Hand-over from my visit to a builder of small machine slides

The customer needs a linear guide carriage: a block that runs along a profiled steel rail and carries a machine table. They also sell it singly as a spare, so any block must fit any rail. Plan for 200,000 a year. It is a middle-priced product.

**Rail (existing).** It is 20 mm wide and 18 mm high. The ridge on each side runs from 12 mm up to the top, above a waist 13 mm wide. Both corners of each ridge have a round groove of 2.06 mm radius, its bottom 2.0 mm in from the corner at 45 degrees.

**Table (existing).** The block is 44 mm wide, with its top 30 mm above the rail's foot. Four M5 screws at 32 mm across and 36 mm along need 6 mm of full thread. One side locates on a shoulder 12 mm out from the rail's side. Height and offset must repeat within 0.05 mm, with no play.

**Targets**
- Length at most 85 mm, without the grease nipple.
- At least 4 mm clear above the machine bed.
- Travel up to 3 m, at up to 1.5 m/s.
- Mean load 2 kN for 10,000 km; rare peaks of 20 kN down, up or sideways.
- At most 20 N to push it under the mean load.
- Nothing may fall out when it is off the rail.
- Minus 10 to 70 °C, in light dust. The machine keeps heavy chips away.
- Greased by gun through an M6 x 0.75 nipple, at whichever end can be reached.
- Wipers changed on site with a screwdriver.

**Our means.** We have sheet-metal presses, plastic and rubber moulding, machining, heat treatment and grinding. Regular suppliers cover castings, forgings, drawn and extruded profiles, sintered parts, coatings, springs, fasteners and bearing parts.

The designer's answer:

**What the loads ask for**

The push limit settles the principle. A plain shoe in the rail's grooves, with a friction of 0.1, would need 0.1 × 2,000 = 200 N. Rolling balls at about 0.003 need 6 N, which leaves 14 N for the wipers.

A caged row of balls moves at half the carriage's speed, so over 3 m of travel it would run 1.5 m and leave the block. The balls must therefore recirculate.

The 20 kN peak is worst when it lifts. The lower grooves then carry it at 45 degrees, so each lower row takes 20 / 2 / sin 45° = 14.1 kN, and the block's legs are forced apart.

**Ball size and block length**

The rail's 2.06 mm groove suits a 3.969 mm ball at 0.52 ball diameters. The body gets the same groove radius. There are four rows, one at each ridge corner, so downward, upward and sideways loads meet the same contact angle.

The body is 50.8 mm long. The last 4.7 mm at each end is eased: a 0.02 mm crown over 4 mm, then a 30 degree lead-in, so a ball takes up its load gradually. That leaves 41.4 mm fully loaded, or at least ten balls at 1,414 N each. For this ball and groove, the contact pressure is about 368 MPa times the cube root of the load in newtons. That gives 4,130 MPa, just under the usual static limit of 4,200. When the circuit's free path falls within the loaded row, only nine may be left there, at about 4,280 MPa. The balls on the crowns relieve them, but by how much has to be worked out; if it is too little, the body must be longer.

A 40 mm body would keep only seven such balls and reach about 4,650 MPa. A 61 mm body would fit the length limit, but it adds a fifth more steel for capacity that is needed only if the crowns relieve too little.

**Bringing the balls back inside 44 mm**

Each row returns through a 4.47 mm reamed bore in the leg, 0.5 mm wider than the ball. The turn radius is 4 mm. At 5 mm the bore would reach 22.2 mm from the middle and break out of the side. At 3 mm the inner guide would be only 0.77 mm thick at its waist, with no room for a grease groove. At 4 mm the wall outside the bore is about 1.5 mm.

Each circuit holds 31 balls. They leave less than one ball's width of free path.

**A steel body that stays open at the bottom**

Aluminium cannot take the contact pressure without steel inserts, and their joints would add errors in height. I choose 20MnCr5, case-hardened in the channel to 58 to 62 HRC, with the threads kept soft.

Under the lifting peak, each leg feels 10 kN outward, 14.7 mm below the middle of the bridge, and 10 kN downward, 4.6 mm inside the table screws. Together that is about 194 N·m. The bridge is 8.7 mm thick and 46.8 mm long after its two screw holes. Bending gives 330 MPa and tension 25 MPa, well under the core's yield of roughly 700 MPa. The edges of those holes can see three times as much, about 1,070 MPa, and yield locally. Their fatigue has to be worked out before release, from the number of peaks the customer expects.

Lifting also makes the contact climb the lower grooves. I estimate that its edge reaches 95 degrees from the horizontal at 23.8 kN. A straight channel wall would end the groove at 80 degrees, so a ledge carries it on to 96.

At this volume the body comes from cold-drawn bar with the channel and ledges already in its section. Milling the channel from solid would turn about 15 cm³ of steel per block into chips. The bar is sawn, faced, drilled, reamed, tapped and hardened. Then the top pads, datum strip and raceways are ground. These pads stand 0.3 mm proud, so the wheel touches only what locates.

**Turning the balls at the ends**

A closed half-round passage cannot be pulled from a mould. I split it: an end cap of glass-filled nylon forms the outer side, and an acetal guide pressed into it forms the inner side. One guide serves both turns of a side. The cap is 9.2 mm long, which leaves 3 mm behind the turn's crown.

The cap's solid shoulder deflects the ball first. The tongue in the rail's groove is set back to a blunt, ramped nose, so no thin edge meets a ball.

One round peg on each cap locates in a counterbore of the body, and a relieved peg stops it turning. Grease enters an M6 x 0.75 port in either cap, follows a 1 mm groove to the guides and leaves midway between the two turns. A set screw closes the port at one end. A second one, packed with each block, closes the other whenever no nipple is in it; the model shows that port open for greasing.

**Keeping the balls in without a rail**

The retainers have little room. The lower one's lip passes between ball and rail with about 0.2 mm on each side. A 1 mm plastic lip would touch, so I use 0.46 mm stainless sheet, stamped and bent in dies.

A centre retainer under the roof holds both upper rows, with slots of 3.59 mm. Two lower retainers leave 3.73 mm, or 3.80 at the limit of their screw play. One shape serves both sides, and its foot runs on under the caps.

The retainers' M2 screws are only 2.5 mm long. Under the legs, their holes stop 1.5 mm short of the lower raceways, and the lowest heads are 4.6 mm above the bed.

**Wiping the rail**

Nitrile rubber is cured on a 0.76 mm steel plate. The lip overlaps the rail by 0.2 mm. The screw heads bear on bare steel, so the rubber is not crushed and the clamping holds. A wiper moulded onto the cap would save a piece, but a worn lip would then cost a cap.

**Bought parts**

Balls come graded in steps of 0.001 mm. Each body is gauged and takes the grade that squeezes the balls between the crowns by 0.002 mm, which removes the play on a rail of nominal size. The M2 pan-head screws and the two M6 x 0.75 plugs are also bought.

**Order of assembly**

1. Gauge the washed body and choose its balls. Fit the centre retainer loosely and the lower ones against their shoulders.
2. Lay three greased balls in each turn of both caps and press the guides in over them.
3. With the block on its top, fit the first cap and seal, then the plug.
4. Stand it on that end and feed in the counted balls.
5. Lay it on its top again and fit the second cap and seal. Tighten the centre retainer, which the caps have now centred. Pack the second plug with the block.

**Check against the brief**

- **Width, height, table screws and nominal rail:** met, at 44 mm, 30 mm, and M5 with 6 mm of full thread at 32 × 36 mm.
- **Repeatability of 0.05 mm, no play:** to be tested on a master rail.
- **Any block on any rail:** not shown. Grooves 0.002 mm too deep use up the whole squeeze, so the customer must give the rail's tolerances and the preload be set to suit them.
- **Length:** met, 73.9 mm over lips and screw heads.
- **Bed clearance:** met, 4.6 mm.
- **3 m travel:** met; the circuits are endless, so the machine needs its own stops.
- **1.5 m/s:** to be tested.
- **20 kN peak:** not yet shown downward, upward and toward the table's shoulder, with 4,130 to 4,280 MPa in the contacts against 4,200 until the crowns' share is known. The bridge's 355 MPa is under its yield of 700, but the fatigue at its screw holes is open. The climb of the contact is to be tested. Missed sideways away from the shoulder, where only the M5 screws hold: even at 12 kN each and a friction of 0.15 they grip 4 × 12 × 0.15 = 7.2 kN, and the block slips. Before release, the table needs a strip bolted against the block's other side, strong enough for 20 kN. How it is held against that force has to be worked out, and the customer has to agree to new threads in the table.
- **10,000 km at 2 kN:** to be tested. An estimated dynamic rating of 13.8 kN gives (13.8 / 2)³ × 50 = 16,400 km.
- **20 N push:** to be tested. I expect 6 N of rolling and up to 10 N of seal drag.
- **Nothing falls out:** to be tested. The slots are narrower than a ball along the straight grooves, but the lower ones widen in the short lead-ins, where the caps must hold the balls.
- **Minus 10 to 70 °C, light dust:** to be tested; the materials are chosen for minus 15 to 80.
- **Greasing from either end:** met, by swapping plug and nipple.
- **Wiper change with a screwdriver:** met at either end, with two screws, where the wiper can slide off over the rail's end. A nipple left in its port would first have to be unscrewed with a spanner, so it goes in only for greasing, and either wiper slides off past a plug; whether the cap's nylon thread outlasts the swaps is to be tested. The two screws also hold the cap, which must be kept pressed to the body meanwhile.
- **Middle price, 200,000 a year:** not costed; the grinding and the ball filling have to be timed first, to size the line.

Two weak spots remain. Only 0.9 mm of steel separates each M5 core hole from the return bore below it, so drilling depth must be controlled. There are no side seals, so dust can enter from below. Such seals would rub along the whole block, and rolling and end seals leave them only 20 − 6 − 10 = 4 N of the push limit; their lip and drag have to be worked out and tried. The model still lacks the table's added strip and any side seals.

design.py (build123d, millimetres) builds the pieces and their assembly, and ends with product, the parts list, where each made piece names the folder of its shop programs. Its other words: bodies: what moves as one, the first standing still; joins: how the copies of a body hold; joints: a tree, each at 0 in the pose drawn; followers: pushed along until they touch; order: each copy with the way it comes from, and how far; show: about six seconds of the product at work; stands: false if it is held, hung or bolted down; mounted: what a wall, door or bench holds; part_of: the larger machine; yearly: how many are made in a year; spec: the ratings, loads, sizes and flows of such a product; tolerances: datums, sizes and fits that matter, by piece.

FILE: design.py
"""Linear guide carriage, size 20, narrow block. It stands on one end: the rail runs along z, its foot lies on y = 0."""
from math import cos, radians, sin, tan

from build123d import *


# The mating rail 20, which seals, scoops and retainers follow
RAIL_W, RAIL_H, RIDGE_Y = 20, 18, 12  # a ridge on each side, from RIDGE_Y to the top
WAIST_W, WAIST_Y, RAIL_GROOVE = 13, 8.5, 2  # the grooves lie this deep under the ridges' corners

# Ball circuits: a row touches the rail at 45 degrees above and below each of its ridges
BALL_D = 3.969  # each body is gauged and takes the grade, in steps of 0.001, that gives the preload
PRELOAD = 0.002  # squeeze of each ball between rail and body
RACE_R, CONTACT = 0.52 * BALL_D, 45  # grooves of rail and body
CROWN, CROWN_L = 0.02, 4  # the raceways fall away toward both ends, so that a ball takes up its load gradually
LEAD_L, LEAD_ANGLE = 0.7, 30  # leads the balls from the turn onto the crown
ROW_SINK = (RAIL_GROOVE - BALL_D / 2) * sin(radians(CONTACT))  # the balls lie on the bottoms of the rail's grooves
ROW_X, ROW_PITCH, RIDGE_MID = RAIL_W / 2 - ROW_SINK, RAIL_H - RIDGE_Y - 2 * ROW_SINK, (RAIL_H + RIDGE_Y) / 2
PASSAGE_D, TURN_R = 4.47, 4  # reamed return bores and turns, 0.5 wider than a ball
LOADED_BALLS, LOADED_PITCH = 13, 4
RETURN_BALLS, RETURN_PITCH = 12, 4.14
TURN_BALLS, TURN_PITCH, TURN_FIRST = 3, 60, 39  # degrees round the turn

# Body
WIDTH, HEIGHT, LENGTH = 44, 30, 50.8
SKIRT_Y, ROOF_Y = 6.1, 21
CHANNEL_W, ROOF_W = 20.6, 17
LEDGE_X, LEDGE_Y = 9.7, 9.4  # carries each lower raceway on under its balls, past their contact at full load
SEAT_Y, SEAT_X, SEAT_BEVEL = 6.7, 16, 0.7  # rebate under each skirt; its shoulder keeps the retainer off the balls
CORNER, EDGE = 1.1, 0.3
RELIEF = 0.3  # the ground pads stand this much proud
TOP_RELIEF_W = 15
DATUM_Y, LAND_Y, BACK_PAD_Y = 22, 14, 25  # the datum strip is on the +x side
MOUNT_X, MOUNT_Z = 32, 36  # square block 20 top: four M5, with 6 of full thread
MOUNT_D, MOUNT_PITCH, MOUNT_DEEP, MOUNT_SINK = 5, 0.8, 6, 6
TAP_LEAD, TAP_ROOM = 2, 1.6  # pitches of a bottoming tap's lead, and of flat-bottomed core hole under its tip

# Screws: ISO 7045 M2
SCREW_D, SCREW_PITCH, HEAD_D, HEAD_H = 2, 0.4, 4, 1.6
SCREW_SINK, SCREW_CLEAR, SCREW_CLOSE = 2.2, 2.4, 2.2
SHORT_SCREW, SHORT_THREAD = 2.5, 2.1  # short, to leave solid steel behind the lower raceways
LONG_SCREW, LONG_THREAD = 16, 6.5
END_SCREW_X, PORT_Y = 11, HEIGHT - 5
STRIP_SCREW_X, STRIP_SCREW_PITCH, ROOF_SCREW_PITCH = 13.8, 40, 20

# End cap
CAP_W, CAP_TOP, CAP_L, CAP_CORNER = 42.8, 29.3, 9.2, 1.5
CAP_GAP = 0.3  # room round the rail
DRAFT = 0.6
CHEEK_X, CHEEK_Y = SEAT_X + 0.15, SEAT_Y + 0.15
CAP_CHEEK = [(CHEEK_X, 0), (CHEEK_X, CHEEK_Y), (10.5, CHEEK_Y), (9.7, 8.9), (WAIST_W / 2, 9.8)]  # clears the lower retainer
NOTCH_W, NOTCH_Y, NOTCH_DEEP = 6, ROOF_Y + 0.2, 1.6  # centres the tongue of the centre retainer
PORT_D, PORT_PITCH, PORT_DEEP, FEED_D = 6, 0.75, 6, 2  # takes a grease nipple M6 x 0.75
PLUG_L, CAP_HOLE_D = 6, 2.6
PEG_D, PEG_L, PEG_SEAT_D, PEG_SEAT_DEEP = 4.4, 1.5, 4.5, 2
PEG_RELIEF = 0.2  # off both sides of the second peg, which only stops the cap from turning
NOSE_Z, NOSE_X, NOSE_R, RAMP = 3.4, 1.3, 0.5, 45  # the scoop's blunt nose: from the body and from the row's axis
SCOOP_R, SHOULDER, SWEEP = 2.1, 0.6, 25  # the nose is set back this far round the row and past it, and swept back to the ridge
GROOVE_W, GROOVE_DEEP, OUTLET_W = 1, 1, 2  # grease grooves
GATE_ROOM_W, GATE_ROOM = 3.6, 0.6  # for the gate mark at either end of a guide
POCKETS = [(6.4, 23.8, 3.6, 7.4, 6.6), (16.7, 24.9, 5.6, 5.4, 6.6), (11.05, 21, 3.7, 2.4, 3),
           (18.4, 14.9, 2.8, 12.2, 2.4), (13.6, 15, 4.4, 2.1, 2.6)]  # x, y, width, height, depth
POCKET_R = 1

# Turn guide: one for both circuits of a side
GUIDE_R, GUIDE_L, GUIDE_GROOVE_R = 2.6, 12.2, 0.9
GUIDE_PLAY, GUIDE_PRESS = 0.05, 0.08  # round its rims, and tight between its ends

# End seal
SEAL_W, SEAL_TOP, SEAL_T, SEAL_CORNER = 41.8, 29.1, 1.7, 1.8
PLATE_T, PLATE_GAP = 0.76, 2
LIP_H, LIP_TIP, LIP_BITE = PLATE_T + HEAD_H, 0.5, 0.2
LIP_ROOT, BEVEL_IN, BEVEL_OUT, BEVEL_R = 0.5, 1, 2.2, 2.5  # from the rail
DISH_D, DISH_RIM, RECESS_W, PORT_CLEAR = 4.8, 6, 8.8, 6.6

# Retainers: the middle line of the sheet, from corner to corner
SHEET, BEND_R = 0.46, 0.5
END_ROOM = 0.3  # more than the play on the screws, so that no retainer holds a cap or a seal off its seat
HOLD_L = LENGTH - 2 * END_ROOM
STRIP_L = HOLD_L + 2 * CAP_L
STRIP_LINE = [(SEAT_X - 0.05, SEAT_Y - SHEET / 2), (9.85, SEAT_Y - SHEET / 2), (9.15, 9.2), (7.72, 9.8), (7.72, 11.2)]
STRIP_LIP = Vector(STRIP_LINE[1]) * 0.4 + Vector(STRIP_LINE[2]) * 0.6
WING_LINE = [(3.3, ROOF_Y - SHEET / 2), (4.4, 19.9), (7.42, 19.9), (7.5, 18.4)]  # the legs stand 3 degrees open
TONGUE_W, TONGUE_L, TONGUE_R = NOTCH_W - 0.1, 53, 8
WINDOW_D, WINDOW_PITCH = 9.6, 40.4

MID_Z = LIP_H + CAP_L + LENGTH / 2
SEAL_FACE = Plane((0, 0, CAP_L), x_dir=(-1, 0, 0), z_dir=(0, 0, -1))  # of the cap, looking inward


def both_sides(half):
    """Points of the +x side, followed by their mirror images in reverse order."""
    return [*half, *[(-x, y) for x, y in reversed(half)]]


GUIDES = [Plane((side * (ROW_X + TURN_R), RIDGE_MID, 0), x_dir=(side, 0, 0), z_dir=(0, 0, 1)) for side in (1, -1)]  # x from the rail outward
TURNS = [Plane(guide.origin + (0, level * ROW_PITCH / 2), x_dir=guide.x_dir, z_dir=guide.z_dir) for guide in GUIDES for level in (1, -1)]
ROWS = [turn.origin - turn.x_dir * TURN_R for turn in TURNS]
RETURNS = [turn.origin + turn.x_dir * TURN_R for turn in TURNS]
CONTACTS = [Vector(x * cos(radians(CONTACT)), y * sin(radians(CONTACT))) for x in (1, -1) for y in (1, -1)]
RACES = [row - contact * (RACE_R - BALL_D / 2 + PRELOAD) for row, contact in zip(ROWS, CONTACTS)]
RACE_PROFILE = [(RACE_R, 0), (RACE_R, LENGTH / 2 - LEAD_L - CROWN_L), (RACE_R + CROWN, LENGTH / 2 - LEAD_L)]  # as ground, from the middle
LEAD_R = RACE_R + CROWN + LEAD_L * tan(radians(LEAD_ANGLE))
END_SCREWS = [(x, PORT_Y) for x in (END_SCREW_X, -END_SCREW_X)]
MOUNT_HOLES = [(x * MOUNT_X / 2, HEIGHT, z * MOUNT_Z / 2) for x, z in ((1, 1), (-1, 1), (-1, -1), (1, -1))]
STRIP_HOLES = [(x * STRIP_SCREW_X, SEAT_Y, z * STRIP_SCREW_PITCH / 2) for x, z in ((1, 1), (1, -1), (-1, -1), (-1, 1))]
ROOF_HOLES = [(0, ROOF_Y, z * ROOF_SCREW_PITCH / 2) for z in (1, -1)]


def rail_section(gap, grooves=True):
    """The rail's outline, grown by gap; without grooves, flats stand across them."""
    mitre, slant = gap * tan(radians(22.5)), gap * sin(radians(45))
    flank, waist = RAIL_W / 2 + gap, WAIST_W / 2 + gap
    mouth = RACE_R - (RACE_R - RAIL_GROOVE) * sin(radians(45))  # of a groove, from the ridge's corner
    edge, neck = mouth - (slant if grooves else mitre), RAIL_W / 2 - mouth
    half = [(RAIL_W / 2 - edge, RAIL_H + gap), (flank, RAIL_H - edge), (flank, RIDGE_Y + edge), (neck + slant, RIDGE_Y - slant),
            (waist, RIDGE_Y - neck + WAIST_W / 2 - mitre), (waist, WAIST_Y + mitre),
            (flank, WAIST_Y - (RAIL_W - WAIST_W) / 2 + mitre), (flank, 0)]
    points = both_sides(half)
    arcs = (0, 2, len(points) - 4, len(points) - 2) if grooves else ()
    with BuildSketch() as rail:
        with BuildLine():
            for k, ends in enumerate(zip(points, points[1:] + points[:1])):
                if k in arcs:
                    SagittaArc(*ends, mouth * sin(radians(45)) - RAIL_GROOVE)
                else:
                    Line(*ends)
        make_face()
    return rail.face()


def block_outline(width, top, corner):
    """The outline that body, caps and seals share: a rectangle from the skirts up, with cut corners."""
    with BuildSketch() as outline:
        with Locations((0, SKIRT_Y)):
            Rectangle(width, top - SKIRT_Y, align=(Align.CENTER, Align.MIN))
        chamfer(outline.vertices(), corner)
    return outline.sketch


def body_section(stock=0):
    """The drawn bar's section without its raceways; stock lies on the top pads and the datum strip."""
    side = WIDTH / 2
    with BuildSketch() as section:
        add(block_outline(WIDTH, HEIGHT, CORNER))
        if stock:
            Polygon(*both_sides([(side - CORNER, HEIGHT), (side - CORNER - stock, HEIGHT + stock)]), align=None)
            Polygon((side, DATUM_Y), (side + stock, DATUM_Y + stock), (side + stock, HEIGHT - CORNER - stock), (side, HEIGHT - CORNER), align=None)
        channel = [(SEAT_X + SEAT_BEVEL, SKIRT_Y), (SEAT_X, SKIRT_Y + EDGE), (SEAT_X, SEAT_Y), (CHANNEL_W / 2 + EDGE, SEAT_Y),
                   (CHANNEL_W / 2, SEAT_Y + EDGE), (LEDGE_X, LEDGE_Y), (LEDGE_X, RIDGE_Y), (CHANNEL_W / 2, RIDGE_Y),
                   (CHANNEL_W / 2, ROOF_Y - (CHANNEL_W - ROOF_W) / 2), (ROOF_W / 2, ROOF_Y)]
        Polygon(*both_sides(channel), align=None, mode=Mode.SUBTRACT)
        top_relief = [(TOP_RELIEF_W / 2 - RELIEF, HEIGHT - RELIEF), (TOP_RELIEF_W / 2 + RELIEF, HEIGHT + RELIEF)]
        Polygon(*both_sides(top_relief), align=None, mode=Mode.SUBTRACT)
        Polygon((side, LAND_Y), (side, DATUM_Y), (side - RELIEF, DATUM_Y - RELIEF), (side - RELIEF, LAND_Y + RELIEF), align=None, mode=Mode.SUBTRACT)
        Polygon((-side, SKIRT_Y), (RELIEF - side, SKIRT_Y), (RELIEF - side, BACK_PAD_Y - RELIEF), (-side, BACK_PAD_Y), align=None, mode=Mode.SUBTRACT)
    return section.sketch


def raceway():
    """The room of a raceway: straight in the middle, crowned and chamfered at each end."""
    half = [*RACE_PROFILE[1:], (LEAD_R, LENGTH / 2), (0, LENGTH / 2)]
    with BuildPart() as room:
        with BuildSketch(Plane.XZ):
            Polygon(*half, *[(r, -z) for r, z in reversed(half)], align=None)
        revolve(axis=Axis.Z)
    return room.part


def tap_depths(pitch, thread):
    """How deep the tap's tip and the core drill go for this length of full thread."""
    return thread + TAP_LEAD * pitch, thread + (TAP_LEAD + TAP_ROOM) * pitch


def tapped_hole(d, pitch, thread, sink):
    """The room of a countersunk blind thread, from z = 0 downward."""
    core, (tapped, drilled) = d - pitch, tap_depths(pitch, thread)
    with BuildPart() as hole:
        with BuildSketch(Plane.XZ):
            Polygon((0, 0), (0, -drilled), (core / 2, -drilled), (core / 2, -tapped), (d / 2, -tapped), (d / 2, (d - sink) / 2), (sink / 2, 0), align=None)
        revolve(axis=Axis.Z)
    return hole.part


def make_body():
    with BuildPart() as body:
        extrude(block_outline(WIDTH, HEIGHT, CORNER), LENGTH / 2, both=True)
        chamfer(body.edges().filter_by(Plane.XY), EDGE)
        extrude(body_section(), LENGTH / 2, both=True, mode=Mode.INTERSECT)
        with Locations(*RACES[:2]):
            add(raceway(), rotation=(0, 0, 180), mode=Mode.SUBTRACT)
        with Locations(*RACES[2:]):
            add(raceway(), mode=Mode.SUBTRACT)
        for end in (Plane.XY.offset(LENGTH / 2), Plane.XY.rotated((0, 180, 0)).offset(LENGTH / 2)):
            with Locations(end):
                with Locations(*RETURNS):
                    CounterSinkHole(PASSAGE_D / 2, PASSAGE_D / 2 + EDGE / 2, LENGTH, 90)
                with Locations(*END_SCREWS):
                    CounterSinkHole(PEG_SEAT_D / 2, PEG_SEAT_D / 2 + EDGE, PEG_SEAT_DEEP, 90)
                    add(tapped_hole(SCREW_D, SCREW_PITCH, LONG_THREAD, SCREW_SINK), mode=Mode.SUBTRACT)
        with Locations(*MOUNT_HOLES):
            add(tapped_hole(MOUNT_D, MOUNT_PITCH, MOUNT_DEEP, MOUNT_SINK), rotation=(-90, 0, 0), mode=Mode.SUBTRACT)
        with Locations(*STRIP_HOLES, *ROOF_HOLES):
            add(tapped_hole(SCREW_D, SCREW_PITCH, SHORT_THREAD, SCREW_SINK), rotation=(90, 0, 0), mode=Mode.SUBTRACT)
    return body.part


def scoop_relief():
    """Sets the tongues in the rail's grooves back to blunt noses with rounded ramps. The solid shoulder beside each meets the balls first."""
    with BuildPart() as relief:
        with BuildSketch(Plane.XZ) as profile:
            Polygon((0, 0), (SCOOP_R, 0), (SCOOP_R, NOSE_Z), (NOSE_X, NOSE_Z), (0, NOSE_Z + NOSE_X / tan(radians(RAMP))), align=None)
            fillet(profile.vertices().sort_by_distance((NOSE_X, NOSE_Z))[0], NOSE_R)
        revolve(axis=Axis.Z)
        nose = Plane((-NOSE_X, 0, NOSE_Z)).rotated((0, -SWEEP, 0))
        add(Solid.make_cylinder(SCOOP_R, CAP_L).split(nose, Keep.BOTTOM))
        split(bisect_by=Plane.XZ.offset(-SHOULDER))
    return Pos(-TURN_R, ROW_PITCH / 2) * relief.part


def guide_blank(radius, length):
    """A half round whose ends are arcs of one circle, so that they centre it in its seat."""
    with BuildPart() as blank:
        Cylinder(length / 2, CAP_L, align=(Align.CENTER, Align.CENTER, Align.MIN))
        Cylinder(radius, 2 * length, rotation=(90, 0, 0), mode=Mode.INTERSECT)
    return blank.part


def turn_room():
    """The outer halves of one side's two ball turns and the seat of their guide, from z = 0 upward."""
    with BuildPart() as room:
        with BuildSketch():
            with GridLocations(0, ROW_PITCH, 1, 2):
                Rectangle(TURN_R, PASSAGE_D, align=(Align.MIN, Align.CENTER))
                with Locations((TURN_R, 0)):
                    Circle(PASSAGE_D / 2)
        revolve(axis=Axis.Y, revolution_arc=-180)
        add(guide_blank(GUIDE_R + GUIDE_PLAY, GUIDE_L))
        add([scoop_relief(), scoop_relief().mirror(Plane.XZ)])
    return room.part


def cap_hollows():
    """What opens toward the seal: screw holes, the grease port, and pockets in the thick places."""
    with BuildPart() as hollows:
        with BuildSketch(SEAL_FACE), Locations(*END_SCREWS):
            Circle(CAP_HOLE_D / 2)
        extrude(amount=CAP_L + PEG_L, taper=DRAFT)
        for d, depth, taper in ((PORT_CLEAR, EDGE, 45), (PORT_D, PORT_DEEP, 0), (FEED_D, CAP_L - GROOVE_DEEP, 0)):
            with BuildSketch(SEAL_FACE), Locations((0, PORT_Y)):
                Circle(d / 2)
            extrude(amount=depth, taper=taper)
        for x, y, width, height, depth in POCKETS:
            with BuildSketch(SEAL_FACE), Locations((x, y), (-x, y)):
                RectangleRounded(width, height, POCKET_R)
            extrude(amount=depth, taper=DRAFT)
    return hollows.part


def grease_grooves():
    """From the port round the pegs into each guide, and from the guide's middle into both of its turns alike"""
    with BuildSketch() as grooves:
        with Locations((0, PORT_Y)):
            Rectangle(2 * END_SCREW_X, GROOVE_W)
            Circle(FEED_D / 2 + GROOVE_W)
        for guide, screw in zip(GUIDES, END_SCREWS):
            inlet = guide.origin + (0, GUIDE_L / 2 + GATE_ROOM / 2)
            SlotCenterPoint((inlet + screw) / 2, inlet, GROOVE_W)
            with Locations(screw):
                Circle(PEG_D / 2 + GROOVE_W)
            with Locations(guide):
                RectangleRounded(GATE_ROOM_W, GUIDE_L + 2 * GATE_ROOM, GATE_ROOM / 2)
                Rectangle(GUIDE_R + OUTLET_W, ROW_PITCH - GROOVE_W, align=(Align.MIN, Align.CENTER))
    return grooves.sketch


def make_end_cap():
    """z = 0 lies on the body. Where a turn runs out into the tongue in the rail's groove, it leaves the scoop."""
    with BuildPart() as cap:
        with BuildSketch(SEAL_FACE):
            add(block_outline(CAP_W, CAP_TOP, CAP_CORNER))
            add(rail_section(CAP_GAP), mode=Mode.SUBTRACT)
            Polygon(*both_sides(CAP_CHEEK), align=None, mode=Mode.SUBTRACT)
        extrude(amount=CAP_L)
        draft(cap.faces().filter_by(Axis.Z, reverse=True), SEAL_FACE, DRAFT)
        extrude(grease_grooves(), GROOVE_DEEP, dir=(0, 0, 1), mode=Mode.SUBTRACT)
        with Locations(*GUIDES):
            add(turn_room(), mode=Mode.SUBTRACT)
        with Locations((0, NOTCH_Y)):
            Box(NOTCH_W, NOTCH_Y, NOTCH_DEEP, align=(Align.CENTER, Align.MAX, Align.MIN), mode=Mode.SUBTRACT)
        with BuildSketch(Plane.XY.offset(GROOVE_DEEP)):
            with Locations(END_SCREWS[0]):
                Circle(PEG_D / 2)
            with Locations(END_SCREWS[1]):
                Ellipse(PEG_D / 2 - PEG_RELIEF, PEG_D / 2)
        extrude(amount=-GROOVE_DEEP - PEG_L)
        chamfer(cap.edges().group_by(Axis.Z)[0], PEG_RELIEF)
        add(cap_hollows(), mode=Mode.SUBTRACT)
    return cap.part


def guide_grooves():
    """The grease way in a guide's flat: along it, and out through the middle rim."""
    return Cylinder(GUIDE_GROOVE_R, GUIDE_L + GUIDE_PRESS, rotation=(90, 0, 0)) + Box(2 * GUIDE_R, GROOVE_W, 2 * GROOVE_DEEP)


def make_turn_guide():
    """A half spool with two waists: the inner side of both turns. It fits either way round."""
    with BuildPart() as guide:
        add(guide_blank(GUIDE_R, GUIDE_L + GUIDE_PRESS))
        with BuildSketch() as lead:
            Rectangle(GUIDE_R + GUIDE_PLAY, GUIDE_L + 2 * GUIDE_PRESS, align=(Align.MIN, Align.CENTER))
            chamfer(lead.vertices().group_by(Axis.X)[-1], EDGE)
        revolve(axis=Axis.Y, mode=Mode.INTERSECT)
        with GridLocations(0, ROW_PITCH, 1, 2):
            Torus(TURN_R, PASSAGE_D / 2, rotation=(90, 0, 0), mode=Mode.SUBTRACT)
        add(guide_grooves(), mode=Mode.SUBTRACT)
    return guide.part


def make_seal_plate():
    with BuildPart() as plate:
        with BuildSketch():
            add(block_outline(SEAL_W, SEAL_TOP, SEAL_CORNER))
            add(rail_section(PLATE_GAP, grooves=False), mode=Mode.SUBTRACT)
            with Locations(*END_SCREWS):
                Circle(SCREW_CLEAR / 2, mode=Mode.SUBTRACT)
            with Locations((0, PORT_Y)):
                Circle(PORT_CLEAR / 2, mode=Mode.SUBTRACT)
        extrude(amount=PLATE_T)
    return plate.part


def rail_cone(*levels):
    """A ruled solid through the rail's outline at levels of (z, gap)."""
    return Solid.make_loft([(Pos(0, 0, z) * rail_section(gap)).outer_wire() for z, gap in levels], ruled=True)


def lip_opening():
    return rail_cone((0, LIP_ROOT), (LIP_H, -LIP_BITE))


def make_end_seal():
    """Rubber on the plate. The lip leans outward from a V-groove and bites on the rail."""
    outline = block_outline(SEAL_W, SEAL_TOP, SEAL_CORNER)
    with BuildPart() as seal:
        extrude(outline, SEAL_T)
        chamfer(seal.edges().group_by(Axis.Z)[-1], EDGE)
        for z, gap in ((PLATE_T, BEVEL_IN), (SEAL_T, BEVEL_OUT)):
            with BuildSketch(Plane.XY.offset(z)) as bevel:
                add(rail_section(gap, grooves=False))
                fillet(bevel.vertices().filter_by_position(Axis.Y, RIDGE_Y, HEIGHT), BEVEL_R)
        loft(ruled=True, mode=Mode.SUBTRACT)
        add(rail_cone((0, PLATE_GAP), (LIP_H, LIP_TIP - LIP_BITE)))
        add(lip_opening(), mode=Mode.SUBTRACT)
        extrude(outline, LIP_H, mode=Mode.INTERSECT)
        with Locations(*[(x, y, PLATE_T) for x, y in END_SCREWS]):
            Cone(DISH_D / 2, DISH_RIM / 2, SEAL_T - PLATE_T, align=(Align.CENTER, Align.CENTER, Align.MIN), mode=Mode.SUBTRACT)
        with BuildSketch():
            with Locations(*END_SCREWS):
                Circle(DISH_D / 2)
            with Locations((0, PORT_Y + RECESS_W / 2)):
                SlotCenterToCenter(RECESS_W, RECESS_W, rotation=90)
        extrude(amount=SEAL_T, mode=Mode.SUBTRACT)
        add(make_seal_plate(), mode=Mode.SUBTRACT)
    return seal.part


def bent_sheet(line, length):
    with BuildPart() as sheet:
        with BuildSketch():
            with BuildLine():
                FilletPolyline(*line, radius=BEND_R + SHEET / 2)
            trace(line_width=SHEET)
        extrude(amount=length / 2, both=True)
    return sheet.part


def make_lower_retainer():
    """Its foot runs on over both caps; the part that reaches round the balls is as long as the body."""
    with BuildPart() as strip:
        add(bent_sheet(STRIP_LINE, HOLD_L))
        add(bent_sheet([*STRIP_LINE[:2], STRIP_LIP], STRIP_L))
        with Locations(*STRIP_HOLES[:2]):
            Cylinder(SCREW_CLOSE / 2, 4 * SHEET, rotation=(90, 0, 0), mode=Mode.SUBTRACT)
    return strip.part


def tongues():
    """The centre retainer's flat middle, which runs on round each window into the notch of a cap."""
    with BuildSketch() as middle:
        SlotOverall(TONGUE_L, 2 * TONGUE_R, rotation=90)
        Rectangle(TONGUE_W, 2 * TONGUE_L, mode=Mode.INTERSECT)
        fillet(middle.vertices(), SHEET / 2)
    return middle.sketch


def make_centre_retainer():
    with BuildPart() as plate:
        add(bent_sheet(both_sides(WING_LINE[::-1]), HOLD_L))
        with BuildSketch(Plane.XZ.offset(-ROOF_Y)):
            add(tongues())
        extrude(amount=SHEET)
        with BuildSketch(Plane.XZ):
            with GridLocations(0, ROOF_SCREW_PITCH, 1, 2):
                Circle(SCREW_CLEAR / 2)
            with GridLocations(0, WINDOW_PITCH, 1, 2):
                Circle(WINDOW_D / 2)
        extrude(amount=-HEIGHT, mode=Mode.SUBTRACT)
    return plate.part


def make_screw(length):
    """ISO 7045 M2 pan head screw with a cross recess."""
    with BuildPart() as screw:
        Cylinder(HEAD_D / 2, HEAD_H, align=(Align.CENTER, Align.CENTER, Align.MIN))
        fillet(screw.edges().sort_by(Axis.Z)[-1], 0.85)
        Cylinder(SCREW_D / 2, length, align=(Align.CENTER, Align.CENTER, Align.MAX))
        with BuildSketch(Plane.XZ, Plane.YZ):
            Polygon((-1.1, HEAD_H), (-0.3, 0.5), (0.3, 0.5), (1.1, HEAD_H), align=None)
        extrude(amount=0.25, both=True, mode=Mode.SUBTRACT)
    return screw.part


def make_port_plug():
    """Set screw M6 x 0.75 with a hexagon socket. It seats on the floor of the port that takes no nipple."""
    with BuildPart() as plug:
        Cylinder(PORT_D / 2, PLUG_L, align=(Align.CENTER, Align.CENTER, Align.MAX))
        chamfer(plug.edges().filter_by(GeomType.CIRCLE), 0.4)
        with BuildSketch():
            RegularPolygon(1.5, 6, major_radius=False)
        extrude(amount=-2, mode=Mode.SUBTRACT)
    return plug.part


def make_ball():
    with BuildPart() as ball:
        Sphere(BALL_D / 2)
    return ball.part


MIDDLE = Pos(0, 0, MID_Z)
OVER = Rot(0, 180, 0)
TOP, BOTTOM = MIDDLE * Pos(0, 0, LENGTH / 2), MIDDLE * OVER * Pos(0, 0, LENGTH / 2)
ON_CAP, UNDER = Pos(0, 0, CAP_L), Pos(0, -SHEET, 0) * Rot(90, 0, 0)


def circuit(turn):
    """The places of one circuit's balls: loaded row and return row from below, lower and upper turn from the loaded side."""
    rows = [Pos(side * TURN_R, 0, (k - (count - 1) / 2) * pitch - side * LOADED_PITCH / 2)
            for side, count, pitch in ((-1, LOADED_BALLS, LOADED_PITCH), (1, RETURN_BALLS, RETURN_PITCH)) for k in range(count)]
    turns = [Pos(0, 0, end * LENGTH / 2) * Rot(0, end * (TURN_FIRST + (k + end / 2) * TURN_PITCH), 0) * Pos(-TURN_R, 0, 0)
             for end in (-1, 1) for k in range(TURN_BALLS)]
    return [MIDDLE * Location(turn) * place for place in rows + turns]


if __name__ == "__main__":
    cap, guide, plate, seal, strip = make_end_cap(), make_turn_guide(), make_seal_plate(), make_end_seal(), make_lower_retainer()
    short_screw, long_screw, ball = make_screw(SHORT_SCREW), make_screw(LONG_SCREW), make_ball()
    assembly = Compound(children=[
        MIDDLE * make_body(),  # Body-1
        MIDDLE * make_centre_retainer(),  # Centre retainer-1
        MIDDLE * strip,  # Lower retainer-1
        MIDDLE * OVER * strip,  # Lower retainer-2
        *[MIDDLE * Pos(hole) * UNDER * short_screw for hole in ROOF_HOLES + STRIP_HOLES],  # Retainer screw, thread lock
        *[end * cap for end in (BOTTOM, TOP)],  # End cap
        *[end * Location(place) * guide for end in (BOTTOM, TOP) for place in GUIDES],  # Turn guide
        *[end * ON_CAP * plate for end in (BOTTOM, TOP)],  # Seal plate
        *[end * ON_CAP * seal for end in (BOTTOM, TOP)],  # End seal
        *[end * ON_CAP * Pos(x, y, PLATE_T) * long_screw for end in (BOTTOM, TOP) for x, y in END_SCREWS],  # End screw, thread lock
        BOTTOM * ON_CAP * Pos(0, PORT_Y, PLUG_L - PORT_DEEP) * make_port_plug(),  # Port plug-1
        *[place * ball for turn in TURNS for place in circuit(turn)],  # Ball
    ])


def copies(name, first, count):
    return [f"{name}-{first + k}" for k in range(count)]


def put(names, way, travel):
    return {"put": names, "from": way, "travel": travel}


STATIC_RATING = 23800  # N
UP, DOWN, FRONT = [0, 0, 1], [0, 0, -1], [0, -1, 0]
BALLS = LOADED_BALLS + RETURN_BALLS + 2 * TURN_BALLS
LOADED = [copies("Ball", n * BALLS + 1, LOADED_BALLS) for n in range(4)]
RETURNING = [copies("Ball", n * BALLS + LOADED_BALLS + 1, RETURN_BALLS) for n in range(4)]
LOW, HIGH = ([copies("Ball", n * BALLS - k * TURN_BALLS + 1, TURN_BALLS) for n in range(1, 5)] for k in (2, 1))

# In use the rail rolls the loaded balls along, each pushes the next, and the circuits run without end either way.
bodies, joints, followers = {"block": ["Body-1"]}, [], []
for n, turn in enumerate(TURNS):
    loaded, back, low, high = (f"{run} {n + 1}" for run in ("loaded row", "return row", "lower turn", "upper turn"))
    bodies |= {low: LOW[n], loaded: LOADED[n], back: RETURNING[n], high: HIGH[n]}
    for name, kind, at, axis, rest in (
            (low, "hinge", turn.origin - Vector(UP) * LENGTH / 2, -turn.y_dir, {"range": [0, TURN_PITCH], "holds_by": "load"}),
            (loaded, "slide", ROWS[n], DOWN, {"range": [0, LOADED_PITCH + 0.2]}),
            (back, "slide", RETURNS[n], UP, {"range": [-0.2, LOADED_PITCH]}),
            (high, "hinge", turn.origin + Vector(UP) * LENGTH / 2, -turn.y_dir, {"range": [-2, TURN_PITCH]})):
        joints.append({"name": name, "type": kind, "on": "block", "moves": name, "at": list(at + Vector(UP) * MID_Z), "axis": list(axis), **rest})
    followers += [{"joint": loaded, "between": [LOADED[n][0], LOW[n][0]], "toward": 1},
                  {"joint": back, "between": [RETURNING[n][0], LOW[n][-1]], "toward": -1},
                  {"joint": high, "between": [HIGH[n][-1], RETURNING[n][-1]], "toward": -1}]


def end_steps(n, balls, inward, outward):
    """Greased balls are laid in the cap and the guides pressed in over them. The block lies on its top to take a cap, so the turns are level."""
    return [{"group": f"cap {n}", "steps": [{"put": [f"End cap-{n}"]}, *[put([turn[k] for turn in balls], inward, 12) for k in (1, 0, 2)],
                                            put(copies("Turn guide", 2 * n - 1, 2), inward, 12)]},
            put([f"@cap {n}"], outward, 20),
            {"group": f"seal {n}", "steps": [{"put": [f"Seal plate-{n}"]}, put([f"End seal-{n}"], outward, 5)]},  # cured on its plate
            put([f"@seal {n}"], outward, 35), put(copies("End screw, thread lock", 2 * n - 1, 2), outward, 60)]


product = {
    "name": "Linear guide carriage, size 20",
    "yearly": 200000,
    "part_of": "machine slide on a profile rail",
    "pieces": {
        "Body": {"folder": "body", "material": "case-hardening steel 20MnCr5", "finish": "#a59c98 steel"},
        "End cap": {"folder": "end_cap", "material": "PA6-GF30", "finish": "black plastic"},
        "Turn guide": {"folder": "turn_guide", "material": "acetal (POM)", "finish": "black plastic"},
        "Seal plate": {"folder": "seal_plate", "material": "steel DC01", "finish": "blackened steel"},
        "End seal": {"folder": "end_seal", "material": "rubber NBR", "finish": "black rubber"},
        "Centre retainer": {"folder": "centre_retainer", "material": "stainless steel 304", "finish": "stainless steel"},
        "Lower retainer": {"folder": "lower_retainer", "material": "stainless steel 304", "finish": "stainless steel"},
        "Ball": {"bought": f"BALL {BALL_D}"},
        "Retainer screw, thread lock": {"bought": f"ISO7045 M2x{SHORT_SCREW}"},
        "End screw, thread lock": {"bought": f"ISO7045 M2x{LONG_SCREW}"},
        "Port plug": {"bought": f"hexagon socket set screw M6 x 0.75 x {PLUG_L}, flat point", "material": "steel", "finish": "blackened steel", "grams": 1,
                      "threads": [{"male": True, "d": PORT_D, "pitch": PORT_PITCH, "from": [0, 0, 0], "to": [0, 0, -PLUG_L]}]},
    },
    "joins": [[f"End seal-{n}", f"Seal plate-{n}", "overmould"] for n in (1, 2)]
    + [[guide, f"End cap-{n}", "press"] for n in (1, 2) for guide in copies("Turn guide", 2 * n - 1, 2)],
    "bodies": bodies,
    "joints": joints,
    "followers": followers,
    # The lower retainers are pushed against their shoulders; the centre one is tightened last, once the caps have centred it
    "order": [{"put": ["Body-1"]}, put(["Centre retainer-1"], FRONT, 20), put(copies("Retainer screw, thread lock", 1, 2), FRONT, 20),
              put(copies("Lower retainer", 1, 2), FRONT, 10), put(copies("Retainer screw, thread lock", 3, 4), FRONT, 10),
              *end_steps(1, LOW, UP, DOWN), put(["Port plug-1"], DOWN, 55),
              *[put([row[k] for row in LOADED + RETURNING if k < len(row)], UP, 70) for k in range(LOADED_BALLS)],
              *end_steps(2, HIGH, DOWN, UP)],
    "show": [{"move": {f"lower turn {n + 1}": way * TURN_PITCH for n in range(4)}, "seconds": 1} for way in (1, 0) * 3],
    "stands": False,
    "mounted": ["Body-1"],  # bolted to the machine's table
    "spec": {"size": [WIDTH, HEIGHT - SEAT_Y + SHEET + HEAD_H, 2 * MID_Z], "grams": 330, "celsius": [-15, 80],
             "mates": [["Body-1", "square block 20"], ["Body-1", "square block 20 top"], ["End cap-2", "M6x0.75"]],
             "loads": [{"on": "Body-1", "newtons": round(STATIC_RATING / 2 / sin(radians(CONTACT))), "way": list(contact),  # lift-off, on the lower raceways
                        "at": list(row + contact * BALL_D / 2 + Vector(UP) * MID_Z)} for row, contact in zip(ROWS[1::2], CONTACTS[1::2])],
             "flows": [{"of": "grease", "bar": 3, "in": [0, PORT_Y, MID_Z + LENGTH / 2 + CAP_L - 1], "bore": GROOVE_W,
                        "out": list(mouth + Vector(0, (RIDGE_MID - mouth.Y) * 0.8, MID_Z + (LENGTH + GROOVE_DEEP) / 2))} for mouth in RETURNS[:2]]},
    "tolerances": {"Body": {"general": "ISO 2768-fK", "datums": [[MOUNT_X / 2, HEIGHT, 0], [WIDTH / 2, PORT_Y, 0], [0, PORT_Y, LENGTH / 2]],
                            "features": [{"at": list(race + contact * RACE_R), "size": "H5", "position": 0.007, "ra": 0.2} for race, contact in zip(RACES, CONTACTS)]
                            + [{"at": list(bore), "d": PASSAGE_D, "position": 0.1} for bore in RETURNS]
                            + [{"at": [x, y, end * (LENGTH - PEG_SEAT_DEEP) / 2], "d": PEG_SEAT_D, "position": 0.05} for x, y in END_SCREWS for end in (1, -1)]
                            + [{"at": [0, PORT_Y, -LENGTH / 2], "place": 0.05}]}},
}
